A university research group that studies the calibration and control of parallel machines needs a Hexaglide for its own experiments. This is a small milling machine whose tool is carried by six struts of fixed length, each moved at its foot along one common bed. It will drill and take light milling cuts, dry and indoors, inside a fenced cell, for a few hours a day.

The work hangs overhead in a fixture that the group already has, so the tool cuts upward. The machine must carry this fixture at four points, on centres 1,380 mm along the bed and 900 mm across it, about 1,165 mm above the floor. At each point the fixture takes four M12 screws on a 130 mm square and two 10 mm dowels 130 mm apart along the bed. The group shims it level.

Calibration is worthless if the tool shifts when the cutting force reverses, so no joint or drive may have play. The head must not sink when the power is cut. The control cabinet stands apart and has to unplug from the machine.

A small machine-building shop will make it. The shop has no furnace for stress relief, and only its router's table takes a frame of this length.

| Target | Value |
|---|---|
| Machines a year | 2 |
| Zone of the tool's tip, along × across × up | 500 × 140 × 130 mm |
| Height of that zone above the floor | 790 to 920 mm |
| Tilt in any direction, all over the zone | 12° |
| Force at the tool | 300 N |
| Speed along the bed | at least 100 mm/s |
| Spindle speed | at least 15,000 rpm |
| Floor area | at most 3,100 × 1,400 mm |
| Mass without fixture | at most 1,350 kg |
| Supply | 230 V, 6 kW |

The designer's answer:

**Where the sliders have to go**

The fixture sets the frame: four columns at ±690 and ±450 mm from the bed's middle. The tool points up between them from a platform on six legs, three rising from each end of the bed. Equal slider travel moves the platform along the bed. Closing the two groups lifts it. Unequal travel within a group gives sideways motion and tilt.

I take straight legs of 545.5 mm from lower hinge to upper pin. With the tip at 790 mm, the upper pin of a near leg is 295 mm above its hinge, so the leg spans √(545.5² − 295²) = 459 mm along the bed. At the end of the zone the slider stands at 250 + 91 + 459 = 800 mm from the middle, and at about 815 mm with tilt. The buffers stop it at 866 mm. Bearings, belt and motor follow outside that, and the machine ends at ±1,380 mm.

**Two sliders in one lane**

Six separate lanes would be simplest. With two rails to a lane, the carriages are 94 mm wide over all and ask for a pitch of about 100 mm, so they would spread over 594 mm of the 600 mm between the column feet. That leaves no room for a cable chain, and it takes twelve rails. I use three lanes 150 mm apart, each with one slider from each end on the same two rails. Two ball screws lie side by side in a lane, 80 mm apart. A slider holds its nut on one and lets the other through a 30 mm bore. A buffer on a post keeps the two sliders of a lane from meeting steel to steel.

My force balance, still to be tested, gives at most 3.0 kN in a straight strut, 2.1 kN in a far one and 2.6 kN along a slider for 300 N at the tool. With the platform tilted, a near leg can lean 164 mm sideways in its length, which pulls 0.90 kN across the lane, 137 mm above the carriages. That is 123 N m. One size 20 rail would take it over its own 20 mm width, as 6.2 kN. Two rails 50 mm apart take it as 2.5 kN. With the fore-and-aft moment added, the worst carriage sees about 3.6 kN against its rated 17.8 kN.

**Force and speed from a 750 W motor**

A 2.4 N m servo coupled straight to a screw of 10 mm lead gives 2.4 × 2π / 0.01 × 0.86 = 1.3 kN, half of what is needed. A 20 to 60 tooth belt gives 3.9 kN and lets the motor sit above the screw. At 125 mm/s the screw turns at 750 rpm and the motor at 2,250 rpm. The 25 mm screw, about 21 mm at its root and 1,943 mm between shoulders, whirls at about 1,050 rpm. Even if it were loaded over that whole length, it would buckle only at about 10 kN.

One end of the screw is held by a preloaded pair of 7203 bearings. The other floats in a 6203, because 20 K of warming lengthens the screw by 0.45 mm. The nut's preload of 1.2 kN lifts only at 3.3 kN, above the slider's 2.6 kN. Each motor has a spring brake, since a screw of this lead can be driven backward by the head's weight.

**Joints that may not rattle**

Level, the legs stand between about 32° and 53° over the zone. With 12° of tilt each way, an upper joint swings about ±22° in that plane alone. That is beyond an ordinary rod end, and rod ends have play. I split each leg's freedom into single axes on preloaded bearings: swivel, hinge and roll below, pin and swivel above.

The lower swivel runs on 32006 and 32005 taper rollers. Its 30 mm journal takes 2.6 kN × 52.5 mm = 137 N m, or 52 MPa, so the stem is 42CrMo4. The hinge has two 32004 bearings, shimmed under the end caps. The roll bearings, two 7002, sit at the hinge's centre, where the line of force passes and even a cranked leg has no bending moment.

**The far legs**

The far mounts face almost straight back, so their legs run nearly along the platform's side, up to about 95° off the mount's axis when tilted. A straight fork stops at 103°. I want more margin in a joint without a stop of its own, so the two far forks are cranked by 45°, which moves the limit to 129°.

The price is bending. Where the rod enters its socket it is 21 mm thick and lies 42.7 mm off the line of force: 2.1 kN × 42.7 mm = 90 N m, or 98 MPa. Even tripled for the notch and press fit at the socket's mouth, 294 MPa, it stays under the 400 MPa or so that 42CrMo4 of 30 HRC bears in reversed bending.

Stiffness sets the rod's size. In the middle of the zone, 300 N across the bed puts about 0.99 kN into each far leg. A 24 mm rod would let the leg give by 0.085 mm, and the two would let the tip yield by 2 × 0.085 × 990 / 300 = 0.56 mm. I make the far rods 34 mm thick, which bend (24/34)⁴ = 0.25 times as far and leave 0.14 mm. They are still slimmer than their own 38 mm sockets, so they ask for no more room beside the platform, and at the hinge they are turned down to 22 mm.

**Platform and spindle**

The platform is one milled block of C45 with six mount faces. A bought air-cooled spindle of 1.5 kW and 18,000 rpm with an ER25 collet stands with its nose in the bore. A 12 mm land alone centres the nose. A stepped hanger holds the body, and a spacer ground to the measured gap keeps the screws from pulling the spindle off that centre.

**A bed without a furnace**

A casting needs a pattern, which two machines a year don't justify. I weld a 25 mm S235 plate on a ladder of 80 mm tubes. The plate weighs 638 kg. At 40 mm it would add 383 kg and break the mass limit. Rail bars and drive pads are welded on top, the whole goes out for stress relief, and the seats of rails, bearing brackets and supports are then milled and ground in one setting on the router's table. Whether the router works steel straight enough over the rails' 1,840 mm has to be tried first; if not, this work goes out too. Six levelling feet, good for 800 kg each, carry it.

The columns are 200 × 6 mm tubes, ground on foot and cap after welding. If one took the whole 300 N at its top, it would bend by 0.016 mm.

Plate parts are laser cut, and sliders, forks and bearing brackets are milled from solid. Round parts are turned, with grinding kept for fits and seats. Nothing needs a die or a mould of its own.

**Cables, assembly and service**

Motor and switch cables drop to a shelf of keyed sockets under each end of the bed. M17, M12 and M8 threads keep power, encoder and switch plugs apart, but not one motor's plug from another's, or from the spindle's. A crossed plug can make a slider run away, so each end needs one coded multipole connector to the cabinet instead. Its contacts, its shields and its place on the shelf have to be worked out. The spindle's cable follows a far strut, then an energy chain beside the far lane.

The screws pass through one group of sliders, and the other group then runs on over them. Each screw is aligned to its rails, and only then are bracket and support drilled and dowelled. Legs follow. The platform is built aside, set on one leg, and pinned to the others while a hoist holds it. The columns come last. To change a belt, the motor drops 12 mm in its slots. Its brake then no longer holds the slider, so a 4 mm steel pin goes in first, through the bearing bracket into a hole in the screw's pulley, which comes round once in every 10 mm of travel. It keeps the screw from turning: even 500 N along the slider would press it with only 500 × 10 / 2π / 41 = 19 N. It must come out before the drives start.

**Against the brief**

- Volume: met; every process suits two a year.
- Zone, its height and 12° of tilt: not yet shown. The sliders reach, at 815 of 866 mm, and I expect the platform to cover at least 580 × 200 × 150 mm, centred 25 mm toward the near side, which leaves room for the tip's sideways shift when tilted. Whether legs, spindle and columns clear each other in every tilted corner has to be worked out on the model.
- 300 N: missed across the bed, where the tip yields too far; otherwise to be tested; on the estimated loads, the stem, rod and carriages worked out above hold it. The four M4 screws between each cranked fork and its socket, which take 2.1 kN × 46 mm = 97 N m, still need their own sum.
- Speed along the bed: met, 125 mm/s.
- Spindle speed: met, 18,000 rpm.
- Floor area: met, 2,760 × 1,250 mm.
- Mass: about 1,200 kg by estimate; to be weighed.
- Supply: 230 V is met. At 2,250 rpm and rated torque the six motors give 6 × 565 W = 3.4 kW, and the spindle 1.5 kW. That leaves 1.1 kW of the 6 kW for losses; to be tested.
- Fixture points: met, caps at 1,164 mm on centres of 1,380 × 900 mm, each with four M12 holes on a 130 mm square and two 10 mm dowel holes 130 mm apart along the bed.
- No play: missed at the pulleys; the leg joints, fixed screw bearings, ball nuts and carriages are preloaded. Round-toothed belts may have a little play in their pulleys' grooves, so the belts are AT5 on zero-gap pulleys; to be tested. The pulleys themselves sit on keys, which can shift when the torque reverses, so they need clamping hubs.
- Head held without power: spring brakes on all six drives; to be tested.
- Separate cabinet: missed as long as plugs can be crossed. It does unplug: the motor, switch and spindle cables end in sockets, and only the two earth leads have to be unscrewed.

The weak spot is stiffness across the bed. I estimate that with 24 mm far rods 300 N sideways would move the tip by 0.7 mm, by 1.0 mm when tilted, and by up to 1.5 mm under a slanting force in the lowest far corner. The 34 mm rods bring the first down to 0.7 − 0.56 + 0.14 = 0.28 mm. If the rods have the same share in the other two, 0.4 and 0.6 mm remain. That is still too far, so cuts across the bed must stay light. What else yields in the far legs, such as the rods' 21 mm ends, and how to stiffen it have to be worked out. Chips also fall onto open screws and belts, guarded only by wipers, seals and rail caps, so the machine needs sweeping as well as its fence, and covers that are still to be designed.

Four changes are not in the model yet, and all hold up its release:

1. Stiffen the far legs further.
2. Fit the new cabinet connectors.
3. Clamp the pulleys to their shafts without keys.
4. Cover the screws and belts against chips.

design.py (build123d, millimetres) builds the pieces and their assembly, and ends with product, the parts list, where each made piece names the folder of its shop programs. Its other words: bodies: what moves as one, the first standing still; joins: how the copies of a body hold; joints: a tree, each at 0 in the pose drawn; stops: copies that meet at the end of a range; loops: pins that close a linkage; couples: gears, screws, belts and cables; cables: drawn only; order: each copy with the way it comes from, and how far; show: about six seconds of the product at work; yearly: how many are made in a year; spec: the ratings, loads, sizes and flows of such a product; drives: what moves each axis; tools: tool points with their payload. Part 1 of 3:

FILE: design.py
"""Milling machine: six ball-screw sliders on one bed carry a spindle platform on six struts."""

import math

from build123d import *


LOW = (Align.CENTER, Align.CENTER, Align.MIN)
HIGH = (Align.CENTER, Align.CENTER, Align.MAX)
PITCH = {4: 0.7, 5: 0.8, 6: 1, 8: 1.25, 10: 1.5, 12: 1.75, 16: 2}  # metric coarse
CLEAR = {4: 4.5, 5: 5.5, 6: 6.6, 8: 9, 10: 11}  # clearance holes
SINK = {5: (9.5, 5.2), 6: (11, 6.5)}  # counterbores for socket heads
TAP_DEPTH = {4: 10.5, 5: 10, 6: 12.5, 8: 17, 10: 18}
SUNK_D = 9  # countersink for M4
LEAD_IN = 0.5
RUN = 0.06  # running play

# Bed
BED_L, BED_W, BED_T = 2600, 1250, 25
DRIVE_PAD_T, DRIVE_PAD_END, DRIVE_PAD_W = 5, 1065, 470  # welded on each end and ground: the seat of brackets and supports
PAD_NOTCH, PAD_NOTCH_W = 20, 30  # round each home switch
FOOT_H, PAD_Z, PAD, PAD_T = 35, 45, 60, 15  # levelling feet under welded pads
FOOT_X = (-1000, 0, 1000)
BEAM, BEAM_WALL, BEAM_R, BEAM_L = 80, 4, 8, 2400  # ladder frame under the plate
BEAM_Y, CROSS_X, STUD_HOLE = 450, (-580, 0, 580), 18
CROSS_L = 2 * BEAM_Y - BEAM
BEAM_VENT = 6  # under each cross and end beam, which the welds close at both ends
BEAM_Z = PAD_Z + PAD_T + BEAM / 2
BED_TOP = BEAM_Z + BEAM / 2 + BED_T
DRIVE_PAD_TOP = BED_TOP + DRIVE_PAD_T

# Columns
COLUMN_X, COLUMN, COLUMN_WALL, COLUMN_R = 690, 200, 6, 15
COLUMN_L = 970
COLUMN_FOOT, COLUMN_GRID, COLUMN_VENT, PLATE_R = 300, 125, 40, 5
COLUMN_STOCK, COLUMN_PLATE = 15, 14.5  # foot and cap as cut, and as ground flat after welding
COLUMN_CAP, CAP_GRID, CAP_DOWEL = 230, 130, 10  # the user's work fixture is shimmed level, screwed and dowelled on the ground caps
COLUMN_DOWEL_D = 10  # two in each foot
GUSSET_W, GUSSET_H, GUSSET_T, GUSSET_TIP, GUSSET_OFF = 45, 80, 8, 8, 62

# Guides: size 20 profile rail, two to a lane
LANE, RAIL_Y = 150, 25
LANES = {"near": -LANE, "middle": 0, "far": LANE}
RAIL_L, RAIL_W, RAIL_H, RAIL_WAIST, RAIL_PITCH, RAIL_HOLES = 1840, 20, 17.5, 14.6, 60, 31
BAR_W, BAR_T, BAR_RIB, BAR_RELIEF = 80, 12, 3, (3, 0.5)  # each lane's rails lie on a welded and ground bar, against the flanks of its rib
BAR_TAP = 8.5
RAIL_Z = BED_TOP + BAR_T
RAIL_HOLE, RAIL_HEAD, RAIL_SINK, RAIL_CAP = 6, 9.5, 8.5, 2.2
CARRIAGE_H, CARRIAGE_GAP, CARRIAGE_W, CARRIAGE_L, CARRIAGE_STEEL = 30, 4.6, 44, 77.5, 50.5
CARRIAGE_X, CARRIAGE_Y, CARRIAGE_DEEP, CARRIAGE_PITCH, NIPPLE_DROP = 36, 32, 6, 78, 6

# Slider, about its swivel: +x outward, z = 0 on top
SLIDER_L, SLIDER_W, SLIDER_H, SLIDER_FACE, SLIDER_SIDE = 158, 130, 67, -114, -72
SLIDER_REAR = SLIDER_FACE + SLIDER_L
SLIDER_TOP = RAIL_Z + CARRIAGE_H + SLIDER_H
SCREW_Y, SCREW_DROP, SCREW_PASS = 40, 35, 30
SCREW_Z = SLIDER_TOP - SCREW_DROP
FIRST_CARRIAGE, CARRIAGE_GRIP = SLIDER_FACE + 38, 5
NUT_TAP, NUT_BORE, NUT_BORE_L = 9.5, 40.5, 75  # the nut floats until its screws are tightened
RECESS, RECESS_AT, RECESS_R, RECESS_DEEP = 14, (-85, -54), 2.5, 1  # a shallow square in the top
DATUM_W, DATUM_H = 5, 4  # a rib under the slider: the two carriages on the nut's side bear on it
SPIGOT_D, SPIGOT_H, WELL_D, WELL_H = 64, 17, 42, 34  # seat of the swivel flange
ARM_SCREW_X, ARM_SCREW_DROP = (-106, -76), 9  # for the energy chain's tow arm
POST_DROP, POST_L, POST_STUD = 55, 26, 10  # a buffer on a post stops the two sliders of a lane before their nipples meet
TRAVEL = 900  # the controller sets the inner end

# Ball screw 25 x 10 with a DIN 69051 nut
SCREW_D, LEAD, GROOVE_W, GROOVE_FLOOR, GROOVE_DEEP = 25, 10, 5.4, 2, 2
NUT_D, NUT_L, NUT_FLANGE, NUT_FLANGE_T, NUT_FLAT, NUT_PCD = 40, 85, 62, 12, 48, 51
NUT_ANGLES, NUT_PORT = (0, 45, 135, 180, 225, 315), 22.5
SHOULDER_X, FLOAT_X = 1012, 931  # the fixed and the floating bearing's shoulder, from the bed's middle
SEAT_D, SEAT_L, LOCK_L, DRIVE_D, DRIVE_L, TAIL_L = 17, 24, 11, 15, 27, 16

# Bearings: bore, outside, width
B7002, B7203 = (15, 32, 9), (17, 40, 12)  # 40 degree contact, in pairs back to back
B6203 = (17, 40, 12)  # deep groove
B30202, B32004, B32005, B32006 = (15, 35, 11.75), (20, 42, 15), (25, 47, 15), (30, 55, 17)  # taper rollers, in preloaded pairs
TAPERS = {B30202: (11, 10, 0.6), B32004: (15, 12, 0.6), B32005: (15, 11.5, 0.6), B32006: (17, 13, 1)}  # widths of cone and cup, and the corner's radius
TAPER_ANGLE, CAGE_ROOM, SEAL_T = 13, 2.5, 0.3  # a steel sealing ring is clamped behind each cone that faces the air
BORE_7002, BORE_30202, BORE_32004, BORE_32005, BORE_32006 = (size[1] - 0.02 for size in (B7002, *TAPERS))  # N7 seats grip the outer rings
BORE_6203 = B6203[1] + 0.01  # H7: the ring slides as the screw warms
JOURNAL_15, JOURNAL_17, JOURNAL_20, JOURNAL_25, JOURNAL_30 = (size[0] + 0.01 for size in (B7002, B7203, B32004, B32005, B32006))  # k5
LOCK_M15, LOCK_M25, SCREW_LOCK = (15, 24, 8.6), (25, 38, 10.5), (17, 28, 10)  # self-locking slotted nuts
RING_EDGE = 0.5

# Fixed bearing unit and floating support
BRACKET_X, BRACKET_T, BRACKET_W, BRACKET_OVER, BRACKET_FOOT, BRACKET_FOOT_T = 1015, 15, 78, 38, 47, 15
BRACKET_HEEL, BRACKET_BACK, BRACKET_STEP = 45, 25, (15, 30)  # the upright thickens toward a sole that is screwed down on both its sides
BRACKET_SCREWS, BRACKET_DOWEL_X, BRACKET_SCREW_Y, BRACKET_TAP = (-23, 33), -38, 28, 11.5
DOWEL_D, DOWEL_L = 6, 30
DOWEL_DEEP = DOWEL_L - BRACKET_FOOT_T - DRIVE_PAD_T
HOUSING_D, HOUSING_FLANGE, HOUSING_FLANGE_T, HOUSING_PCD, HOUSING_LIP, HOUSING_MOUTH = 50, 74, 7, 60, 4, 33
COVER_T, COVER_BORE, COVER_GAP = 8, 27, 0.04  # the spigot is ground to leave this gap; the screws close it, and that nips the outer rings
SUPPORT_X, SUPPORT_T, SUPPORT_W, SUPPORT_FOOT, SUPPORT_FOOT_T, SUPPORT_SEAT = 925, 20, 48, 70, 15, 16
SUPPORT_SCREWS, SUPPORT_SCREW_Y = (32, 58), 15  # four M8, with a dowel between each pair, take the buffer's load
NIPPLE_ROOM_D, NIPPLE_ROOM_L = 11, 11  # a carriage's grease nipple runs in here while the buffer gives
BUFFER_D, BUFFER_H, BUFFER_STUD, BUFFER_DROP = 20, 15, 18, 26
SWITCH_X, SWITCH_Y, SWITCH_L, SWITCH_W, SWITCH_H, SWITCH_HOLES, SWITCH_GRIP = 915, -60, 40, 18, 40, (0, 13), 13

# Belt stage, AT5 with zero-gap pulleys
BELT_PITCH, BELT_W, BELT_TEETH, BELT_BACK, BELT_LAND = 5, 16, 84, 0.885, 0.615
BELT_TOOTH = ((0.69, 1.2), (1.25, 0), (1.9, 0))
SMALL_TEETH, LARGE_TEETH, BELT_C = 20, 60, 105.13
PULLEY_X = SHOULDER_X + SEAT_L + LOCK_L
PULLEY_HUB_L, PULLEY_RIM, PULLEY_FACE = 8, 1.5, 17
LOCK_PIN_HOLE, LOCK_PIN_PCD, LOCK_PIN_DEEP = 4.5, 82, 10  # a loose 4 mm pin, through the bearing bracket into the screw's pulley, holds the slider while its belt is off
SMALL_HUB, LARGE_HUB, KEY, KEY_L, KEY_OUT, KEY_ROOM = 28, 50, 5, 20, 2, 2.3

# Servo motor, 80 frame, and its bracket
MOTOR, MOTOR_PILOT, MOTOR_PCD, MOTOR_SHAFT, MOTOR_SHAFT_L = 80, 70, 90, 16, 40
MOTOR_FLANGE, MOTOR_WAIST, MOTOR_SHIELD, MOTOR_BODY, MOTOR_L, MOTOR_RIB = 12, 21, 26, 238, 292, 50
MOTOR_GRID = round(MOTOR_PCD / math.sqrt(2), 1)
MOTOR_SOCKET, MOTOR_SOCKET_Y, MOTOR_SOCKET_DIP = 222, 14, 40
PLATE_X, PLATE_T, PLATE_W, PLATE_OVER, PLATE_FOOT, PLATE_BEND = 1080, 8, 96, 46, 100, 10
MOTOR_RISE, MOTOR_DROP, PULLEY_PASS, PILOT_ROOM = 2, 12, 40, 3.5  # the motor drops to take the belt, and rises to tighten it
PLATE_SCREWS, PLATE_SCREW_Y = (54, 86), 32
MOTOR_Z = SCREW_Z + BELT_C

# Connector bracket: a shelf under each end of the bed, from the middle of the end beam's face
SHELF_W, SHELF_L, SHELF_T, SHELF_TOP, SHELF_FLANGE, SHELF_SOCKET_X = 640, 145, 3, 6, 32, 125
SHELF_SCREW_Y, SHELF_SCREW_Z = (-300, -100, 100, 300), 22
CONNECTORS = {"power": (-58, 17, 8), "encoder": (-22, 12, 6), "switch": (-96, 8, 4)}  # place in the lane, thread and cable: no plug fits another kind's socket
MOTOR_SOCKETS = {"power": -1, "encoder": 1}
EARTH = (BED_L / 2, 220, -BED_T / 2)  # an earth screw in each end of the bed plate

# The spindle's cable, and its energy chain beside the far lane
CABLE_D, CABLE_Y, CABLE_CLIP_X, CABLE_BEND, TIES = 9, 290, (500, 900, 1220), 27, (340, 250)
CLIP_AXIS, CLIP_SCREW, CLIP_LEGS = 7.3, 13, 1.8  # a P-clip of 10 mm
CHAIN_W, CHAIN_H, CHAIN_INSIDE, CHAIN_R, CHAIN_PITCH, CHAIN_LINKS = 26, 23, (15, 17), 75, 30.5, 24
CHAIN_X, CHAIN_Y, CHAIN_TOWED = 365, 86, -50  # its fixed end on the bed, its place in the lane, and its moving end from the swivel
CHAIN_END_L, CHAIN_END_LINK, CHAIN_END_T, CHAIN_SCREWS, CHAIN_CLIP = 40, 16, 3, ((-30, -8.5), (-30, 8.5)), -56
ARM_T, ARM_OUT, ARM_BELOW = 3, 50, 18

# Lower joint, from the slider's top
FLANGE_D, FLANGE_T, FLANGE_PCD = 102, 16, 86
FLANGE_WAIST, FLANGE_CAGE, LOWER_CUP = 42, 48, -5  # the shoulder between the swivel's bearings
NECK_D, NECK_GAP, NECK_TOP, STEM_END, STEM_RELIEF, STEM_TAP = 68, 1.5, 46, 32, 14, 9
HINGE_Z, BARREL_D, BARREL_L, BARREL_BORE = 70, 80, 73, 50
SHIM_T = 0.5  # under each cap; cut thinner or thicker to preload the hinge
CAP_SEAT = BARREL_L / 2 + SHIM_T
HINGE_RANGE = (0, 110)  # of the strut above level, between the ends of the barrel's slot
SLOT_W, SLOT_BACK, BARREL_SCREW_X, BARREL_SCREW_Z = 24, 12, 17, -29
CAP_T, CAP_SPIGOT, CAP_PCD, CAP_RELIEF, CAP_TAP = 5, 14, 65, 36, 9
TRUNNION_D, TRUNNION_W, TRUNNION_SPAN, TRUNNION_FLAT, CONE_SHOULDER = 48, 44, 46, 13, 26
# The roll bearings lie in the trunnion, where even a cranked leg has no bending moment
ROLL_SEATS, ROLL_WAIST, ROLL_TOP, ROLL_TAP = (-10, 3), 28, 21.5, 18  # along the strut, from the hinge
HEX_FLATS, HEX_DEEP, HEX_PILOT, HEX_PILOT_DEEP = 8.1, 8, 8.2, 10  # in the roll stem's lower end, for an 8 mm hexagon key to ISO 2936
KEY_HOLE_D, KEY_HOLE_DIP = 10, 20  # the key passes the barrel's back when the strut stands at this angle

# Struts, and their sockets, which are the forks' lower blocks
STRUT_D, LONG_STRUT_D, FLATS, FLATS_FROM, FLATS_TO = 22, 34, 19, 8, 33
NECK_DOWN = (42, 60)
STUD_D, STUD_PITCH, STUD_L, STUD_RELIEF = 10, 1, 16, 2
LEG_L, FAR_LEG_L = 545.5, 577  # lower hinge to fork pin
FORK_W, FORK_T, FORK_END, FORK_GAP, FORK_THROAT = 52, 38, 92, 33, 33
EAR_RAMP_L, EAR_RAMP = 4, 1  # leads the ears over the sealing rings
CRANK, CRANK_ANGLE, CRANK_END, CRANK_FILLET = 52, 45, 101, 10.5
SOCKET_L, SOCKET_NOTCH, NOTCH_R, SOCKET_SCREWS, TONGUE_W, TONGUE_H = 36, 5, 4.25, (28, 42), 34, 2
SOCKET_BORE, SOCKET_DEEP, SOCKET_GRIP, SOCKET_SINK = 21, 27, 0.04, 18  # the strut is pressed in, and an M8 screw holds it on the floor
FAR_ROD = math.sqrt(FAR_LEG_L**2 - CRANK**2)

# Upper joint
PIN_D, PIN_THREAD, PIN_PITCH, PIN_END, PIN_SHORT = B30202[0], 14, 1.5, 11.5, 0.4
PIN_RELIEF, PIN_FILLET = 2.1, 1  # a rounded thread relief, for the quench
BLOCK_W, BLOCK_T, BLOCK_EDGE = 31, 42, 3
PIN_SHIM = (15, 21, 0.5)  # DIN 988, inside each ear: chosen from 0.3 to 0.5, as the two bearings measure up to 0.4 over
STACK = FORK_GAP - 2 * PIN_SHIM[2]  # over the two sealing rings
PIN_CUP = STACK / 2 - SEAL_T - B30202[2]  # the backs of the block's cups, from its middle
BLOCK_WAIST, SPACER_D = 30, 20  # the spacer between the cones is ground to set their preload
PIN_OUT = 40  # from the platform's side to the pin
PIN_RANGE = {0: (-103, 103), CRANK: (-63, 129)}  # of the leg off the mount's axis, for the straight and the cranked fork
MOUNT_W, MOUNT_H, MOUNT_T, MOUNT_R, MOUNT_SCREWS = 50, 62, 12, 4, (32, 48)
BOSS_D, BOSS_L, BOSS_ROOM, COLLAR_D, COLLAR_L, NUT_ROOM_D, NUT_ROOM_L, STEM_OVER = 40, 17, 19.5, 47, 5, 28, 30, 10
OUTER_CUP, INNER_CUP, MOUNT_CAGE, MOUNT_WAIST = -1, -7, 36, 30  # the backs of the mount's cups, from the platform's side
SMALL_SHOULDER = 20  # bears on the inner ring of a 7002

# Platform, about the spindle: z = 0 on top
PLATFORM_T, PLATFORM_BORE, PLATFORM_FILLET, BACK_ANGLE = 72, 77, 10.5, 15
NOSE_SEAT = 12  # a short land at the bore's lower end centres the spindle's nose
HALF_OUTLINE = [(40, -59), (89, -10), (89, 14), (50, 53), (53, 72)]
APEX = (0, HALF_OUTLINE[-1][1] + HALF_OUTLINE[-1][0] * math.tan(math.radians(BACK_ANGLE)))
SEATS = {"near": (0, 32.5, -41), "middle": (2, 25, -32), "far": (4, 25, -32)}  # side, distance along it, height
FRONT = HALF_OUTLINE[0][1]
HANGER_W, HANGER_T, HANGER_STEP, HANGER_LEG, HANGER_L, HANGER_SCREW_X = 80, 12, 86, 15, 198, 21
HANGER_ROWS, SPINDLE_ROWS = (-16, -36, -56), (-108, -180)
HANGER_RIB_W, HANGER_RIB_H, HANGER_RIB_R = 14, 7, 8.5
FIT_W, FIT_L, FIT_T = 74, 108, 4.5  # the spacer behind the hanger's leg is ground to the gap that the centred spindle leaves
SPINDLE_W, SPINDLE_T, SPINDLE_TOP, SPINDLE_L, NOSE_D, NOSE_TOP = 80, 66, -75, 300, 58, -8
ARBOR_D, COLLET_NUT_D, COLLET_NUT_Z, COLLET_NUT_L, DRILL_D, DRILL_TIP, DRILL_L = 32, 42, 22, 21, 6, 110, 93  # ER25
TERMINAL, TERMINAL_Z = (56, 28, 60), -200  # terminal box on the spindle's back

PLATFORM_AT = Vector(389, -23, SLIDER_TOP + 546)


def bevelled(points):
    """Half a section as (radius, z), from corners given as (diameter, z) or (diameter, z, chamfer)."""
    plain, out = [Vector(p[0] / 2, p[1]) for p in points], []
    for k, point in enumerate(points):
        near = (plain[k - 1], plain[(k + 1) % len(plain)])
        out += [plain[k] + (other - plain[k]).normalized() * point[2] for other in near] if len(point) > 2 else [plain[k]]
    return [(p.X, p.Y) for p in out]


def section(points):
    """The sketch to revolve about z."""
    with BuildSketch(Plane.XZ) as sketch:
        with BuildLine():
            Polyline(bevelled(points), close=True)
        make_face()
    return sketch.sketch


def threaded_end(d, pitch, root, tip, relief):
    """Corners of a male thread from its root to its tip, with a relief groove that begins at the root."""
    way, core = math.copysign(1, tip - root), d - 1.5 * pitch
    return [(core, root), (core, root + way * relief), (d, root + way * relief, 0.5 * pitch), (d, tip, 0.75 * pitch)]


def drilled(d, depth):
    """A blind hole along -z that ends in the drill's point."""
    with BuildPart() as hole:
        revolve(section([(0, 0), (d, 0), (d, -depth), (0, -depth - d / 2 * math.tan(math.radians(20)))]), Axis.Z)
    return hole.part


def tapped(d, depth=None):
    """A blind tapped hole along -z, drilled two pitches deeper."""
    depth = depth or TAP_DEPTH[d]
    with BuildPart() as hole:
        add(drilled(d - PITCH[d], depth + 2 * PITCH[d]))
        Cylinder(d / 2, depth, align=HIGH)
    return hole.part


def seat(d, depth, through=False):
    """A bore along -z with a lead-in at its mouth, or at both ends."""
    end = [(d, LEAD_IN - depth), (d + 2 * LEAD_IN, -depth)] if through else [(d, -depth)]
    with BuildPart() as hole:
        revolve(section([(0, 0), (d + 2 * LEAD_IN, 0), (d, -LEAD_IN), *end, (0, -depth)]), Axis.Z)
    return hole.part


def corner(piece, d, z):
    """The round edge of that diameter at that height."""
    return [e for e in piece.edges().filter_by(GeomType.CIRCLE) if abs(e.radius - d / 2) + abs(e.arc_center.Z - z) < 0.001]


def circle(pcd, angles):
    return [(pcd / 2 * math.cos(math.radians(a)), pcd / 2 * math.sin(math.radians(a))) for a in angles]


def grid(w, h, x=0, y=0):
    return [(x + i * w / 2, y + j * h / 2) for i, j in ((-1, -1), (1, -1), (1, 1), (-1, 1))]


def at(origin, z=(0, 0, 1), x=None):
    return Plane(origin=origin, x_dir=x, z_dir=z).location


DIAGONALS = (45, 135, 225, 315)
ENDS = {"A": 1, "B": -1}  # the drives of group B are those of group A, turned end for end
RAIL_XS = [(k - (RAIL_HOLES - 1) / 2) * RAIL_PITCH for k in range(RAIL_HOLES)]
RAIL_YS = [y + side * RAIL_Y for y in LANES.values() for side in (-1, 1)]
RAIL_SCREWS = [(x, y) for y in RAIL_YS for x in RAIL_XS]
BAR_TAPS = [(x, side * RAIL_Y) for side in (-1, 1) for x in RAIL_XS]
COLUMN_HOLES = [(i * COLUMN_GRID, j * COLUMN_GRID) for i in (-1, 1) for j in (-1, 0, 1)]
COLUMN_DOWELS = [(0, side * COLUMN_GRID) for side in (-1, 1)]
SPARE_SEATS = [(0, side * BEAM_Y) for side in (-1, 1)]
COLUMNS = grid(2 * COLUMN_X, 2 * BEAM_Y)
BRACKET_HOLES = [(x, side * BRACKET_SCREW_Y) for x in BRACKET_SCREWS for side in (-1, 1)]
BRACKET_DOWELS = [(BRACKET_DOWEL_X, side * BRACKET_SCREW_Y) for side in (-1, 1)]
PLATE_HOLES = [(x, side * PLATE_SCREW_Y) for x in PLATE_SCREWS for side in (-1, 1)]
SUPPORT_HOLES = [(x, side * SUPPORT_SCREW_Y) for x in SUPPORT_SCREWS for side in (-1, 1)]
SUPPORT_DOWELS = [(x, 0) for x in SUPPORT_SCREWS]
CARRIAGES = [(FIRST_CARRIAGE + k * CARRIAGE_PITCH, side * RAIL_Y) for k in (0, 1) for side in (-1, 1)]
CARRIAGE_HOLES = [p for x, y in CARRIAGES for p in grid(CARRIAGE_X, CARRIAGE_Y, x, y)]
FLANGE_HOLES = circle(FLANGE_PCD, range(30, 360, 60))
SHELF_HOLES = [(y, SHELF_SCREW_Z) for y in SHELF_SCREW_Y]
SHELF_SOCKETS = [(lane + y, d) for y, d, _ in CONNECTORS.values() for lane in LANES.values()] + [(CABLE_Y, CONNECTORS["power"][1])]  # the last is the spindle's, spare at one end
CHAIN_AT = Vector(CHAIN_X, LANE + CHAIN_Y)
BED_CLIPS = [(CHAIN_X + CHAIN_CLIP, CHAIN_AT.Y)] + [(x, CABLE_Y) for x in CABLE_CLIP_X]
AXIS_H = SCREW_Z - DRIVE_PAD_TOP


def in_lanes(points, x, y):
    """Places on one end of the bed of a pattern that each of its three drives has."""
    return [(x + u, lane + y + v) for lane in LANES.values() for u, v in points]


def both_ends(points):
    return [(way * x, way * y) for way in ENDS.values() for x, y in points]


def round_each(centres, points):
    return [(x + u, y + v) for x, y in centres for u, v in points]


SWITCH_SCREWS = both_ends(in_lanes([(x, 0) for x in SWITCH_HOLES], SWITCH_X, SWITCH_Y))
DRIVE_PAD_HOLES = in_lanes(BRACKET_HOLES, BRACKET_X, -SCREW_Y) + in_lanes(SUPPORT_HOLES, SUPPORT_X, SCREW_Y)
DRIVE_PAD_DOWELS = in_lanes(BRACKET_DOWELS, BRACKET_X, -SCREW_Y) + in_lanes(SUPPORT_DOWELS, SUPPORT_X, SCREW_Y)
BED_TAPS = {
    4: SWITCH_SCREWS + [(CHAIN_AT.X + x, CHAIN_AT.Y + y) for x, y in CHAIN_SCREWS],
    5: [(x, y - CLIP_SCREW) for x, y in BED_CLIPS],
    8: both_ends(DRIVE_PAD_HOLES + in_lanes(PLATE_HOLES, PLATE_X, -SCREW_Y)),
    10: round_each(COLUMNS, COLUMN_HOLES) + round_each(SPARE_SEATS, COLUMN_HOLES + COLUMN_DOWELS),
}
# Every dowel's hole is drilled and reamed at assembly, through all that it pins, once that is aligned and screwed down.
BED_DOWELS = {(DOWEL_D, DOWEL_DEEP): both_ends(DRIVE_PAD_DOWELS), (COLUMN_DOWEL_D, DOWEL_L - COLUMN_PLATE): round_each(COLUMNS, COLUMN_DOWELS)}  # by diameter and depth


# ---------------------------------------------------------------- bed and columns


def make_bed_plate():
    with BuildPart() as plate:
        with BuildSketch():
            RectangleRounded(BED_L, BED_W, PLATE_R)
        extrude(amount=-BED_T)
        for d, places in BED_TAPS.items():
            hole = tapped(d)
            with Locations(*places):
                add(hole, mode=Mode.SUBTRACT)
        for size, places in BED_DOWELS.items():
            hole = drilled(*size)
            with Locations(*places):
                add(hole, mode=Mode.SUBTRACT)
        with Locations(*[at((way * EARTH[0], way * EARTH[1], EARTH[2]), (way, 0, 0)) for way in ENDS.values()]):
            add(tapped(6), mode=Mode.SUBTRACT)
    return plate.part


def drive_pad_outline():
    """Its corners, anticlockwise, in the bed's coordinates."""
    half, floor = DRIVE_PAD_W / 2, SUPPORT_X + PAD_NOTCH
    corners = [(SUPPORT_X, -half), (DRIVE_PAD_END, -half), (DRIVE_PAD_END, half), (SUPPORT_X, half)]
    for lane in sorted(LANES.values(), reverse=True):
        far, near = (lane + SWITCH_Y + side * PAD_NOTCH_W / 2 for side in (1, -1))
        corners += [(SUPPORT_X, far), (floor, far), (floor, near), (SUPPORT_X, near)]
    return corners


def make_drive_pad():
    with BuildPart() as pad:
        with BuildSketch() as outline:
            Polygon(*drive_pad_outline(), align=None)
            fillet(outline.vertices(), PLATE_R)
        extrude(amount=DRIVE_PAD_T)
        with Locations(*DRIVE_PAD_HOLES):
            Hole(CLEAR[8] / 2)
        with Locations(*DRIVE_PAD_DOWELS):
            Hole(DOWEL_D / 2)
    return pad.part


RIB_W = 2 * RAIL_Y - RAIL_W


def make_rail_bar():
    with BuildPart() as bar:
        Box(RAIL_L, BAR_W, BAR_T, align=LOW)
        Box(RAIL_L, RIB_W, BAR_T + BAR_RIB, align=LOW)
        with Locations(*[(0, side * (RIB_W + BAR_RELIEF[0]) / 2, BAR_T) for side in (-1, 1)]):
            Box(RAIL_L, *BAR_RELIEF, align=HIGH, mode=Mode.SUBTRACT)
        hole = tapped(5, BAR_TAP)
        with Locations(*[(x, y, BAR_T) for x, y in BAR_TAPS]):
            add(hole, mode=Mode.SUBTRACT)
    return bar.part


def box_tube(size, wall, r, length, plane):
    with BuildPart() as tube:
        with BuildSketch(plane):
            RectangleRounded(size, size, r)
            RectangleRounded(size - 2 * wall, size - 2 * wall, r - wall, mode=Mode.SUBTRACT)
        extrude(amount=length / 2, both=True)
    return tube.part


def make_long_beam():
    with BuildPart() as beam:
        add(box_tube(BEAM, BEAM_WALL, BEAM_R, BEAM_L, Plane.YZ))
        with Locations(*[(x, 0, -BEAM / 2) for x in FOOT_X]):
            Cylinder(STUD_HOLE / 2, BEAM_WALL, align=LOW, mode=Mode.SUBTRACT)
    return beam.part


def make_cross_beam():
    with BuildPart() as beam:
        add(box_tube(BEAM, BEAM_WALL, BEAM_R, CROSS_L, Plane.XZ))
        with Locations((0, 0, -BEAM / 2)):
            Cylinder(BEAM_VENT / 2, BEAM_WALL, align=LOW, mode=Mode.SUBTRACT)
    return beam.part


def make_end_beam():
    with BuildPart() as beam:
        add(make_cross_beam())
        with BuildSketch(Plane.YZ.offset(BEAM / 2)):
            with Locations(*SHELF_HOLES):
                Circle(4 / 2)
        extrude(amount=-BEAM_WALL, mode=Mode.SUBTRACT)
    return beam.part


def make_foot_pad():
    with BuildPart() as pad:
        with BuildSketch():
            RectangleRounded(PAD, PAD, PLATE_R)
            Circle(16 / 2, mode=Mode.SUBTRACT)
        extrude(amount=PAD_T)
    return pad.part


def make_column():
    return box_tube(COLUMN, COLUMN_WALL, COLUMN_R, COLUMN_L, Plane.XY)


def make_column_foot():
    with BuildPart() as foot:
        with BuildSketch():
            RectangleRounded(COLUMN_FOOT, COLUMN_FOOT, PLATE_R)
            Circle(COLUMN_VENT / 2, mode=Mode.SUBTRACT)
            with Locations(*COLUMN_HOLES):
                Circle(CLEAR[10] / 2, mode=Mode.SUBTRACT)
            with Locations(*COLUMN_DOWELS):
                Circle(COLUMN_DOWEL_D / 2, mode=Mode.SUBTRACT)
        extrude(amount=COLUMN_PLATE)
    return foot.part


CAP_DOWELS = [(side * CAP_GRID / 2, 0) for side in (-1, 1)]


def make_column_cap():
    with BuildPart() as cap:
        with BuildSketch():
            RectangleRounded(COLUMN_CAP, COLUMN_CAP, PLATE_R)
            with Locations(*grid(CAP_GRID, CAP_GRID)):
                Circle(12 / 2, mode=Mode.SUBTRACT)
            with Locations(*CAP_DOWELS):
                Circle(CAP_DOWEL / 2, mode=Mode.SUBTRACT)
        extrude(amount=COLUMN_PLATE)
    return cap.part


GUSSET_OUTLINE = [(GUSSET_TIP, 0), (GUSSET_W, 0), (GUSSET_W, GUSSET_TIP), (GUSSET_TIP, GUSSET_H), (0, GUSSET_H), (0, GUSSET_TIP)]


def make_gusset():
    with BuildPart() as gusset:
        with BuildSketch():
            Polygon(*GUSSET_OUTLINE, align=None)  # the inner corner is snipped to clear the column's weld
        extrude(amount=GUSSET_T)
    return gusset.part


def bent_angle(foot, upright, t, r):
    """The section of a bent sheet, with its outer corner at the origin: x along the foot, y along the upright."""
    with BuildSketch() as angle:
        Polygon((0, 0), (foot, 0), (foot, t), (t, t), (t, upright), (0, upright), align=None)
        fillet(angle.vertices().sort_by_distance((t, t, 0))[0], r)
        fillet(angle.vertices().sort_by_distance((0, 0, 0))[0], r + t)
    return angle.sketch


SHELF_UNDER = SHELF_TOP - SHELF_T


def make_connector_bracket():
    with BuildPart() as shelf:
        with BuildSketch(Plane.XZ):
            with Locations((0, SHELF_UNDER)):
                add(bent_angle(SHELF_L, SHELF_FLANGE - SHELF_UNDER, SHELF_T, SHELF_T))
        extrude(amount=SHELF_W / 2, both=True)
        with Locations(*[at((0, y, z), (-1, 0, 0)) for y, z in SHELF_HOLES]):
            Hole(CLEAR[4] / 2)
        for y, d in SHELF_SOCKETS:
            with Locations((SHELF_SOCKET_X, y)):
                Hole(d / 2)
    return shelf.part


SLIDER_FAR = SLIDER_SIDE + SLIDER_W
ARM_TOP = BED_TOP + 2 * CHAIN_R - SLIDER_TOP
ARM_TAPS = {4: [(CHAIN_TOWED + x, CHAIN_Y + y) for x, y in CHAIN_SCREWS], 5: [(CHAIN_TOWED + CHAIN_CLIP, CHAIN_Y + CLIP_SCREW)]}


def make_tow_arm():
    """In the slider's coordinates."""
    with BuildPart() as arm:
        with BuildSketch(Plane((CHAIN_TOWED, SLIDER_FAR, ARM_TOP), (0, 1, 0), (-1, 0, 0))):
            add(bent_angle(ARM_OUT, ARM_TOP + ARM_BELOW, ARM_T, ARM_T))
        extrude(amount=CHAIN_TOWED - SLIDER_FACE)
        with Locations(*[at((x, SLIDER_FAR, -ARM_SCREW_DROP), (0, -1, 0)) for x in ARM_SCREW_X]):
            Hole(CLEAR[5] / 2)
        for d, places in ARM_TAPS.items():
            with Locations(*places):
                Hole(d / 2)
    return arm.part


# ---------------------------------------------------------------- slider drives

SLIDER_FRONT = Plane((SLIDER_FACE, 0, -SCREW_DROP), (0, 0, 1), (-1, 0, 0))  # its y is the slider's
DATUM_Y = CARRIAGE_W / 2 - RAIL_Y


def make_slider():
    with BuildPart() as slider:
        with Locations((SLIDER_FACE, SLIDER_SIDE, 0)):
            Box(SLIDER_L, SLIDER_W, SLIDER_H, align=(Align.MIN, Align.MIN, Align.MAX))
        with Locations((SLIDER_FACE, DATUM_Y, -SLIDER_H)):
            Box(SLIDER_L, DATUM_W, DATUM_H, align=(Align.MIN, Align.MIN, Align.MAX))
        with Locations(*CARRIAGE_HOLES):
            CounterBoreHole(CLEAR[5] / 2, SINK[5][0] / 2, SLIDER_H - CARRIAGE_GRIP)  # the heads lie under the ball screws
        add(seat(SPIGOT_D, SPIGOT_H + LEAD_IN), mode=Mode.SUBTRACT)
        Cylinder(WELL_D / 2, WELL_H, align=HIGH, mode=Mode.SUBTRACT)
        with Locations(*FLANGE_HOLES):
            add(tapped(6), mode=Mode.SUBTRACT)
        with BuildSketch():
            with Locations(RECESS_AT):
                RectangleRounded(RECESS, RECESS, RECESS_R)
        extrude(amount=-RECESS_DEEP, mode=Mode.SUBTRACT)
        with Locations(SLIDER_FRONT):
            with Locations((0, SCREW_Y), (0, -SCREW_Y)):
                add(seat(SCREW_PASS, SLIDER_L), mode=Mode.SUBTRACT)
            with Locations((0, -SCREW_Y)):
                add(seat(NUT_BORE, NUT_BORE_L), mode=Mode.SUBTRACT)
                with Locations(*circle(NUT_PCD, NUT_ANGLES)):
                    add(tapped(6, NUT_TAP), mode=Mode.SUBTRACT)
            with Locations((SCREW_DROP - POST_DROP, 0)):
                add(tapped(6), mode=Mode.SUBTRACT)
        with Locations(*[at((x, SLIDER_FAR, -ARM_SCREW_DROP), (0, 1, 0)) for x in ARM_SCREW_X]):
            add(tapped(5), mode=Mode.SUBTRACT)
    return slider.part


POST_SECTION = [(0, -POST_STUD), *threaded_end(6, PITCH[6], 0, -POST_STUD, 2)[::-1], (BUFFER_D, 0, LEAD_IN), (BUFFER_D, POST_L, LEAD_IN), (0, POST_L)]
POST_TAP = BUFFER_STUD + 1.5


def make_buffer_post():
    with BuildPart() as post:
        revolve(section(POST_SECTION), Axis.Z)
        with Locations((0, 0, POST_L)):
            add(tapped(6, POST_TAP), mode=Mode.SUBTRACT)
    return post.part


def make_bearing_bracket():
    with BuildPart() as bracket:
        with BuildSketch(Plane.XZ):
            Rectangle(BRACKET_T, AXIS_H + BRACKET_OVER, align=(Align.MIN, Align.MIN))
            Rectangle(BRACKET_BACK, AXIS_H, align=(Align.MIN, Align.MIN))
            Rectangle(BRACKET_HEEL, BRACKET_FOOT_T, align=(Align.MIN, Align.MIN))
            Rectangle(*BRACKET_STEP, align=(Align.MAX, Align.MIN))
            Rectangle(BRACKET_FOOT, BRACKET_FOOT_T, align=(Align.MAX, Align.MIN))
        extrude(amount=BRACKET_W / 2, both=True)
        with Locations(at((0, 0, AXIS_H), (-1, 0, 0), (0, 0, 1))):
            add(seat(HOUSING_D, BRACKET_BACK), mode=Mode.SUBTRACT)
            with Locations(*circle(HOUSING_PCD, DIAGONALS)):
                add(tapped(5, BRACKET_TAP), mode=Mode.SUBTRACT)
            with Locations(*circle(LOCK_PIN_PCD, (45,))):
                Hole(LOCK_PIN_HOLE / 2)
        with Locations(*BRACKET_HOLES):
            Hole(CLEAR[8] / 2)
        with Locations(*BRACKET_DOWELS):
            Hole(DOWEL_D / 2)
    return bracket.part


HOUSING_FLOOR = SHOULDER_X - BRACKET_X + 2 * B7203[2]  # from the bracket's face
HOUSING_SECTION = [
    (B7203[1], -HOUSING_FLANGE_T, LEAD_IN), (HOUSING_FLANGE, -HOUSING_FLANGE_T, LEAD_IN), (HOUSING_FLANGE, 0, LEAD_IN), (HOUSING_D - 0.03, 0),
    (HOUSING_D - 0.03, HOUSING_FLOOR + HOUSING_LIP, 1), (HOUSING_MOUTH, HOUSING_FLOOR + HOUSING_LIP), (HOUSING_MOUTH, HOUSING_FLOOR), (B7203[1], HOUSING_FLOOR)]
COVER_SPIGOT = SHOULDER_X - BRACKET_X + HOUSING_FLANGE_T + COVER_GAP
COVER_SECTION = [
    (COVER_BORE, -COVER_T, LEAD_IN), (HOUSING_FLANGE, -COVER_T, 1), (HOUSING_FLANGE, 0, LEAD_IN), (B7203[1] - RUN, 0),
    (B7203[1] - RUN, COVER_SPIGOT, LEAD_IN), (HOUSING_MOUTH, COVER_SPIGOT), (HOUSING_MOUTH, 0), (COVER_BORE, 0)]


def make_bearing_housing():
    with BuildPart() as housing:
        revolve(section(HOUSING_SECTION), Axis.Z)
        with Locations(*circle(HOUSING_PCD, DIAGONALS)):
            Hole(CLEAR[5] / 2)
    return housing.part


def make_bearing_cover():
    with BuildPart() as cover:
        revolve(section(COVER_SECTION), Axis.Z)
        with Locations(at((0, 0, -COVER_T), (0, 0, -1))):
            with Locations(*circle(HOUSING_PCD, DIAGONALS)):
                CounterBoreHole(CLEAR[5] / 2, SINK[5][0] / 2, SINK[5][1])
    return cover.part


NIPPLE_AT = (RAIL_Y - SCREW_Y, RAIL_Z - DRIVE_PAD_TOP + CARRIAGE_H - NIPPLE_DROP)


def make_floating_support():
    with BuildPart() as support:
        with BuildSketch(Plane.YZ):
            Rectangle(SUPPORT_W, AXIS_H, align=(Align.CENTER, Align.MIN))
            with Locations((0, AXIS_H)):
                Circle(SUPPORT_W / 2)
        extrude(amount=SUPPORT_T)
        Box(SUPPORT_FOOT, SUPPORT_W, SUPPORT_FOOT_T, align=(Align.MIN, Align.CENTER, Align.MIN))
        with Locations(at((SUPPORT_T, 0, AXIS_H), (1, 0, 0), (0, 0, 1))):
            add(seat(BORE_6203, SUPPORT_SEAT), mode=Mode.SUBTRACT)
        with Locations(at((0, 0, AXIS_H), (-1, 0, 0), (0, 0, 1))):
            add(seat(COVER_BORE, SUPPORT_T), mode=Mode.SUBTRACT)
            with Locations((-BUFFER_DROP, 0)):
                Hole(6 / 2)
        with Locations(at((0, *NIPPLE_AT), (-1, 0, 0))):
            Cylinder(NIPPLE_ROOM_D / 2, NIPPLE_ROOM_L, align=HIGH, mode=Mode.SUBTRACT)
        with Locations(*SUPPORT_HOLES):
            Hole(CLEAR[8] / 2)
        with Locations(*SUPPORT_DOWELS):
            Hole(DOWEL_D / 2)
    return support.part


PLATE_H = MOTOR_Z - BED_TOP + PLATE_OVER
PLATE_SLOT, SLOT_Z, PILOT_W = MOTOR_RISE + MOTOR_DROP, MOTOR_Z - BED_TOP + (MOTOR_RISE - MOTOR_DROP) / 2, MOTOR_PILOT + 0.6
PLATE_SLOTS = [(0, SLOT_Z, PULLEY_PASS)] + [(y, z, CLEAR[6]) for y, z in grid(MOTOR_GRID, MOTOR_GRID, 0, SLOT_Z)]


def make_motor_bracket():
    with BuildPart() as bracket:
        with BuildSketch(Plane.XZ):
            add(bent_angle(PLATE_FOOT, PLATE_H, PLATE_T, PLATE_BEND))
        extrude(amount=PLATE_W / 2, both=True)
        with BuildSketch(Plane.YZ):
            for y, z, w in PLATE_SLOTS:
                with Locations((y, z)):
                    SlotCenterToCenter(PLATE_SLOT, w, rotation=90)
        extrude(amount=PLATE_T, mode=Mode.SUBTRACT)
        with BuildSketch(Plane.YZ.offset(PLATE_T)):
            with Locations((0, SLOT_Z)):
                SlotCenterToCenter(PLATE_SLOT, PILOT_W, rotation=90)
        extrude(amount=-PILOT_ROOM, mode=Mode.SUBTRACT)
        with Locations(*PLATE_HOLES):
            Hole(CLEAR[8] / 2)
    return bracket.part


# ---------------------------------------------------------------- lower joints

NECK_Z = FLANGE_T + NECK_GAP
UPPER_CUP, STEM_NUT = NECK_Z - SEAL_T - B32006[2], LOWER_CUP - B32005[2]
FLANGE_SECTION = [
    (BORE_32006, FLANGE_T, LEAD_IN), (FLANGE_D, FLANGE_T, 1), (FLANGE_D, 0, LEAD_IN), (SPIGOT_D - 0.04, 0), (SPIGOT_D - 0.04, -SPIGOT_H, LEAD_IN), (BORE_32005, -SPIGOT_H, LEAD_IN),
    (BORE_32005, LOWER_CUP), (FLANGE_WAIST, LOWER_CUP), (FLANGE_WAIST, UPPER_CUP - CAGE_ROOM), (FLANGE_CAGE, UPPER_CUP - CAGE_ROOM), (FLANGE_CAGE, UPPER_CUP), (BORE_32006, UPPER_CUP)]
STEM_SECTION = [
    (0, NECK_TOP), (NECK_D, NECK_TOP), (NECK_D, NECK_Z, LEAD_IN), (JOURNAL_30, NECK_Z), (JOURNAL_30, LOWER_CUP + 4), (JOURNAL_25, LOWER_CUP + 0.5),
    (JOURNAL_25, STEM_NUT + 4, 0.3), *threaded_end(B32005[0], 1.5, STEM_NUT + 4, -STEM_END, 3), (0, -STEM_END)]
STEM_FILLET = (JOURNAL_30, NECK_Z, TAPERS[B32006][2])
BARREL_SECTION = [(BARREL_BORE, -BARREL_L / 2, LEAD_IN), (BARREL_D, -BARREL_L / 2, 0.3), (BARREL_D, BARREL_L / 2, 0.3), (BARREL_BORE, BARREL_L / 2, LEAD_IN)]
TRUNNION_END = TRUNNION_SPAN / 2 + B32004[2]
CAP_FLOOR = TRUNNION_END - CAP_SEAT
CAP_SECTION = [
    (0, CAP_T), (BARREL_D, CAP_T, 1), (BARREL_D, 0, 0.3), (BARREL_BORE - 0.03, 0), (BARREL_BORE - 0.03, -CAP_SPIGOT, LEAD_IN),
    (BORE_32004, -CAP_SPIGOT, LEAD_IN), (BORE_32004, CAP_FLOOR), (CAP_RELIEF, CAP_FLOOR), (CAP_RELIEF, CAP_FLOOR + CAGE_ROOM), (0, CAP_FLOOR + CAGE_ROOM)]
TRUNNION_SHOULDER = TRUNNION_SPAN / 2 - SEAL_T
TRUNNION_HALF = [
    (TRUNNION_D, TRUNNION_W / 2, 1), (CONE_SHOULDER, TRUNNION_W / 2), (CONE_SHOULDER, TRUNNION_SHOULDER), (JOURNAL_20, TRUNNION_SHOULDER), (JOURNAL_20, TRUNNION_END, LEAD_IN), (0, TRUNNION_END)]
TRUNNION_SECTION = [(d, -z, *rest) for d, z, *rest in TRUNNION_HALF[::-1]] + TRUNNION_HALF
ROLL_SHOULDER = ROLL_SEATS[0] + B7002[2]
ROLL_BORE = [
    (0, -TRUNNION_D / 2), (BORE_7002, -TRUNNION_D / 2), (BORE_7002, ROLL_SHOULDER), (ROLL_WAIST, ROLL_SHOULDER), (ROLL_WAIST, ROLL_SEATS[1]),
    (BORE_7002, ROLL_SEATS[1]), (BORE_7002, TRUNNION_FLAT - LEAD_IN), (BORE_7002 + 2 * LEAD_IN, TRUNNION_FLAT), (0, TRUNNION_FLAT)]
ROLL_COLLAR, ROLL_TIP = ROLL_SEATS[1] + B7002[2], ROLL_SEATS[0] - STEM_OVER
ROLL_STEM = [
    (0, ROLL_TOP), (SMALL_SHOULDER, ROLL_TOP, 0.3), (SMALL_SHOULDER, ROLL_COLLAR), (JOURNAL_15, ROLL_COLLAR), (JOURNAL_15, ROLL_SEATS[0] + 3, 0.3),
    *threaded_end(B7002[0], 1, ROLL_SEATS[0] + 3, ROLL_TIP, 2), (0, ROLL_TIP)]


def make_swivel_flange():
    with BuildPart() as flange:
        revolve(section(FLANGE_SECTION), Axis.Z)
        with Locations(*[(x, y, FLANGE_T) for x, y in FLANGE_HOLES]):
            CounterBoreHole(CLEAR[6] / 2, SINK[6][0] / 2, SINK[6][1])
    return flange.part


def make_swivel_stem():
    with BuildPart() as stem:
        revolve(section(STEM_SECTION), Axis.Z)
        fillet(corner(stem, *STEM_FILLET[:2]), STEM_FILLET[2])
        with Locations(at((0, 0, HINGE_Z), (0, 1, 0), (1, 0, 0))):
            Cylinder(BARREL_D / 2, BARREL_L, mode=Mode.SUBTRACT)  # the barrel's saddle
        with Locations((BARREL_SCREW_X, 0, NECK_TOP), (-BARREL_SCREW_X, 0, NECK_TOP)):
            Cylinder(CLEAR[6] / 2, STEM_RELIEF, align=HIGH, mode=Mode.SUBTRACT)  # the threads begin on a flat
            with Locations((0, 0, -STEM_RELIEF)):
                add(tapped(6, STEM_TAP), mode=Mode.SUBTRACT)
    return stem.part


KEY_WAY = Vector(-1, 0, 0).rotate(Axis.Z, KEY_HOLE_DIP)  # from the barrel's middle, out through its key hole


def make_barrel():
    """Along z; +y is up in the machine, and the strut leans toward +x."""
    with BuildPart() as barrel:
        revolve(section(BARREL_SECTION), Axis.Z)
        with BuildSketch(Plane.XZ):
            SlotCenterPoint((BARREL_D / 2, 0), (-SLOT_BACK, 0), SLOT_W)
        extrude(amount=-BARREL_D, mode=Mode.SUBTRACT)
        with BuildSketch(Plane.YZ):
            Circle(SLOT_W / 2)
        extrude(amount=BARREL_D, mode=Mode.SUBTRACT)
        with Locations(at((0, 0, 0), KEY_WAY)):
            Cylinder(KEY_HOLE_D / 2, BARREL_D, align=LOW, mode=Mode.SUBTRACT)
        with Locations(*[at((side * BARREL_SCREW_X, 0, 0), (0, 1, 0)) for side in (-1, 1)]):
            CounterBoreHole(CLEAR[6] / 2, SINK[6][0] / 2, -BARREL_SCREW_Z)
        with Locations(*[at((0, 0, side * BARREL_L / 2), (0, 0, side), (1, 0, 0)) for side in (-1, 1)]):
            with Locations(*circle(CAP_PCD, DIAGONALS)):
                add(tapped(4, CAP_TAP), mode=Mode.SUBTRACT)
    return barrel.part


def make_barrel_cap():
    with BuildPart() as cap:
        revolve(section(CAP_SECTION), Axis.Z)
        with Locations(*[(x, y, CAP_T) for x, y in circle(CAP_PCD, DIAGONALS)]):
            CounterSinkHole(CLEAR[4] / 2, SUNK_D / 2, counter_sink_angle=90)
    return cap.part


SHIM_D, SHIM_BORE = BARREL_D - 1, BARREL_BORE + 0.5


def make_cap_shim():
    with BuildPart() as shim:
        with BuildSketch():
            Circle(SHIM_D / 2)
            Circle(SHIM_BORE / 2, mode=Mode.SUBTRACT)
            with Locations(*circle(CAP_PCD, DIAGONALS)):
                Circle(CLEAR[5] / 2, mode=Mode.SUBTRACT)
        extrude(amount=SHIM_T)
    return shim.part


def make_trunnion():
    """The hinge lies along z, the strut along +x."""
    with BuildPart() as trunnion:
        revolve(section(TRUNNION_SECTION), Axis.Z)
        with Locations((TRUNNION_FLAT, 0, 0)):
            Box(TRUNNION_D, TRUNNION_D, TRUNNION_W, align=(Align.MIN, Align.CENTER, Align.CENTER), mode=Mode.SUBTRACT)
        with Locations(at((0, 0, 0), (1, 0, 0), (0, 0, 1))):
            add(turned(ROLL_BORE), mode=Mode.SUBTRACT)
    return trunnion.part


def make_roll_stem():
    with BuildPart() as stem:
        revolve(section(ROLL_STEM), Axis.Z)
        with Locations((0, 0, ROLL_TOP)):
            add(drilled(STUD_D - STUD_PITCH, ROLL_TAP + 2 * STUD_PITCH), mode=Mode.SUBTRACT)
            Cylinder(STUD_D / 2, ROLL_TAP, align=HIGH, mode=Mode.SUBTRACT)
        with Locations(at((0, 0, ROLL_TIP), (0, 0, -1))):
            add(drilled(HEX_PILOT, HEX_PILOT_DEEP), mode=Mode.SUBTRACT)
        with BuildSketch(Plane.XY.offset(ROLL_TIP)):
            RegularPolygon(HEX_FLATS / 2, 6, major_radius=False)
        extrude(amount=HEX_DEEP, mode=Mode.SUBTRACT)
    return stem.part

# ---------------------------------------------------------------- struts and upper joints


def strut_section(d, reach):
    """From the lower hinge at z = 0; reach is where the socket begins."""
    plug, neck = SOCKET_BORE + SOCKET_GRIP, list(zip((STRUT_D, d), NECK_DOWN)) if d > STRUT_D else []
    return [
        (0, ROLL_TOP - STUD_L), *threaded_end(STUD_D, STUD_PITCH, ROLL_TOP, ROLL_TOP - STUD_L, STUD_RELIEF)[::-1], (STRUT_D, ROLL_TOP, LEAD_IN), *neck,
        (d, reach - 4), (plug, reach), (plug, reach + SOCKET_DEEP, 1), (0, reach + SOCKET_DEEP)]


STRUT_REACH, LONG_REACH = LEG_L - FORK_END, round(FAR_ROD - CRANK_END, 1)


def strut(d, reach):
    with BuildPart() as rod:
        revolve(section(strut_section(d, reach)), Axis.Z)
        with Locations((0, 0, reach + SOCKET_DEEP)):
            add(tapped(8), mode=Mode.SUBTRACT)
    return rod.part


def make_strut():
    with BuildPart() as rod:
        add(strut(STRUT_D, STRUT_REACH))
        with Locations(*[(side * FLATS, 0, STRUT_REACH - FLATS_TO) for side in (-1, 1)]):
            Box(FLATS, STRUT_D, FLATS_TO - FLATS_FROM, align=LOW, mode=Mode.SUBTRACT)  # spanner flats
    return rod.part


def make_long_strut():
    """The crank bends it most at its top, so it has no flats: the spanner takes its socket."""
    return strut(LONG_STRUT_D, LONG_REACH)


GROOVE_H = TONGUE_H + 0.3


def make_strut_socket():
    """Along the strut, z = 0 at its lower end; y lies along the fork's pin."""
    with BuildPart() as socket:
        Box(FORK_T, FORK_W, SOCKET_L, align=LOW)
        with Locations(at((0, 0, 0), (0, 0, -1))):
            add(seat(SOCKET_BORE, SOCKET_DEEP), mode=Mode.SUBTRACT)
        with Locations((0, 0, SOCKET_L)):
            Box(FORK_T, TONGUE_W, GROOVE_H, align=HIGH, mode=Mode.SUBTRACT)
        with Locations((0, 0, SOCKET_L - GROOVE_H)):
            CounterSinkHole(CLEAR[8] / 2, SOCKET_SINK / 2, counter_sink_angle=90)
        with Locations(*grid(*SOCKET_SCREWS)):
            Hole(CLEAR[4] / 2)
        with BuildSketch():  # open corners for the screws' heads
            with Locations(*grid(SOCKET_SCREWS[0] + 4 * NOTCH_R, SOCKET_SCREWS[1] + 4 * NOTCH_R)):
                RectangleRounded(6 * NOTCH_R, 6 * NOTCH_R, NOTCH_R)
        extrude(amount=SOCKET_NOTCH, mode=Mode.SUBTRACT)
    return socket.part


def fork_outline(crank, end):
    """The corners after the eye, anticlockwise; the pin lies along z and the strut runs along +x, crank beside it."""
    r, lean = FORK_T / 2, math.radians(CRANK_ANGLE if crank else 0)
    knee, mitre, eye = crank / math.tan(math.radians(CRANK_ANGLE)), r * math.tan(lean / 2), (r * math.sin(lean), -r * math.cos(lean))
    butt = end - SOCKET_L + TONGUE_H
    corners = [(knee + mitre, crank - r), (butt, crank - r), (butt, crank + r), (knee - mitre, crank + r)]
    return [eye, *(corners if crank else corners[1:3]), (-eye[0], -eye[1])]


def fork_gap(out):
    """The corners of the gap between the ears, as (across the ear, along the pin); its ramps run on to out."""
    flat, gap = FORK_T / 2 - EAR_RAMP_L, FORK_GAP / 2
    mouth = gap + (out - flat) * EAR_RAMP / EAR_RAMP_L
    ear = [(-out, -mouth), (-flat, -gap), (flat, -gap), (out, -mouth)]
    return ear + [(-u, -v) for u, v in ear]


def fork(crank, end):
    outline, lean, butt = fork_outline(crank, end), CRANK_ANGLE if crank else 0, end - SOCKET_L
    with BuildPart() as body:
        with BuildSketch() as side:
            with BuildLine():
                Polyline(outline)
                RadiusArc(outline[-1], outline[0], -FORK_T / 2)
            make_face()
            if crank:
                fillet(side.vertices().sort_by_distance(outline[1])[0], CRANK_FILLET)
        extrude(amount=FORK_W / 2, both=True)
        with BuildSketch(Plane(Rot(0, 0, lean) * Plane.YZ.location)):
            Polygon(*fork_gap(FORK_T), align=None)
        extrude(amount=FORK_THROAT, both=True, mode=Mode.SUBTRACT)
        with Locations((0, 0, FORK_W / 2)):
            add(seat(PIN_D, FORK_W, through=True), mode=Mode.SUBTRACT)
        with Locations(at((butt, crank, 0), (1, 0, 0), (0, 1, 0))):
            with Locations(*[(0, way * (TONGUE_W - RUN + FORK_W) / 2) for way in (-1, 1)]):
                Box(FORK_T, FORK_W, TONGUE_H, align=LOW, mode=Mode.SUBTRACT)  # leaves a tongue for the strut's socket
            with Locations(*grid(*SOCKET_SCREWS)):
                add(tapped(4), mode=Mode.SUBTRACT)
    return body.part


def make_fork():
    return fork(0, FORK_END)


def make_cranked_fork():
    return fork(CRANK, CRANK_END)


PIN_L = FORK_W - 2 * PIN_SHORT
PIN_CORE, PIN_TIP = PIN_THREAD - 1.5 * PIN_PITCH, PIN_L / 2 + PIN_END
PIN_HALF = [
    (JOURNAL_15, PIN_L / 2, LEAD_IN), (PIN_CORE, PIN_L / 2), (PIN_CORE, PIN_L / 2 + PIN_RELIEF), (PIN_THREAD, PIN_L / 2 + PIN_RELIEF + 0.75 * PIN_PITCH),
    (PIN_THREAD, PIN_TIP, 0.75 * PIN_PITCH), (5, PIN_TIP), (0, PIN_TIP - 2.5)]
PIN_SECTION = [(d, -z, *rest) for d, z, *rest in PIN_HALF[::-1]] + PIN_HALF


def make_fork_pin():
    with BuildPart() as pin:
        revolve(section(PIN_SECTION), Axis.Z)
        fillet([e for e in pin.edges().filter_by(GeomType.CIRCLE) if abs(e.radius - PIN_CORE / 2) < 0.01 and abs(e.arc_center.Z) < PIN_TIP - 1], PIN_FILLET)
    return pin.part


SPACER_L = STACK - 2 * (SEAL_T + TAPERS[B30202][0])
SPACER_SECTION = [(PIN_D + 0.2, -SPACER_L / 2, 0.3), (SPACER_D, -SPACER_L / 2, 0.3), (SPACER_D, SPACER_L / 2, 0.3), (PIN_D + 0.2, SPACER_L / 2, 0.3)]


def make_pin_spacer():
    return turned(SPACER_SECTION)


BLOCK_NOSE = BLOCK_T / 2
BLOCK_SHOULDER = PIN_OUT - OUTER_CUP - B32004[2] - SEAL_T  # from the pin, toward the platform
BLOCK_BACK, BLOCK_STEP, BLOCK_NUT = math.floor(BLOCK_SHOULDER), PIN_OUT - INNER_CUP, PIN_OUT - INNER_CUP + B30202[2]
BLOCK_STEM = [
    (0, -BLOCK_BACK), (CONE_SHOULDER, -BLOCK_BACK), (CONE_SHOULDER, -BLOCK_SHOULDER), (JOURNAL_20, -BLOCK_SHOULDER), (JOURNAL_20, 4 - BLOCK_STEP), (JOURNAL_15, -BLOCK_STEP),
    (JOURNAL_15, 3 - BLOCK_NUT, 0.3), *threaded_end(B30202[0], 1, 3 - BLOCK_NUT, -BLOCK_NUT - STEM_OVER, 2), (0, -BLOCK_NUT - STEM_OVER)]
BLOCK_FILLET = (JOURNAL_20, -BLOCK_SHOULDER, TAPERS[B32004][2])


def make_joint_block():
    """The pin lies along y, the stem points to -z."""
    with BuildPart() as block:
        with Locations((0, 0, -BLOCK_BACK)):
            Box(BLOCK_T, BLOCK_W, BLOCK_BACK + BLOCK_NOSE, align=LOW)
        chamfer(block.edges().filter_by(Axis.Y).group_by(Axis.Z)[-1], BLOCK_EDGE)
        revolve(section(BLOCK_STEM), Axis.Z)
        fillet(corner(block, *BLOCK_FILLET[:2]), BLOCK_FILLET[2])
        with Locations(*[at((0, side * BLOCK_W / 2, 0), (0, side, 0), (1, 0, 0)) for side in (-1, 1)]):
            add(seat(BORE_30202, BLOCK_W / 2 - PIN_CUP), mode=Mode.SUBTRACT)
            Hole(BLOCK_WAIST / 2)
    return block.part


MOUNT_SECTION = [
    (BORE_32004, MOUNT_T, LEAD_IN), (COLLAR_D, MOUNT_T), (COLLAR_D, -COLLAR_L, LEAD_IN), (BOSS_D - 0.04, -COLLAR_L), (BOSS_D - 0.04, -BOSS_L, LEAD_IN), (BORE_30202, -BOSS_L, LEAD_IN),
    (BORE_30202, INNER_CUP), (MOUNT_WAIST, INNER_CUP), (MOUNT_WAIST, OUTER_CUP - CAGE_ROOM), (MOUNT_CAGE, OUTER_CUP - CAGE_ROOM), (MOUNT_CAGE, OUTER_CUP), (BORE_32004, OUTER_CUP)]
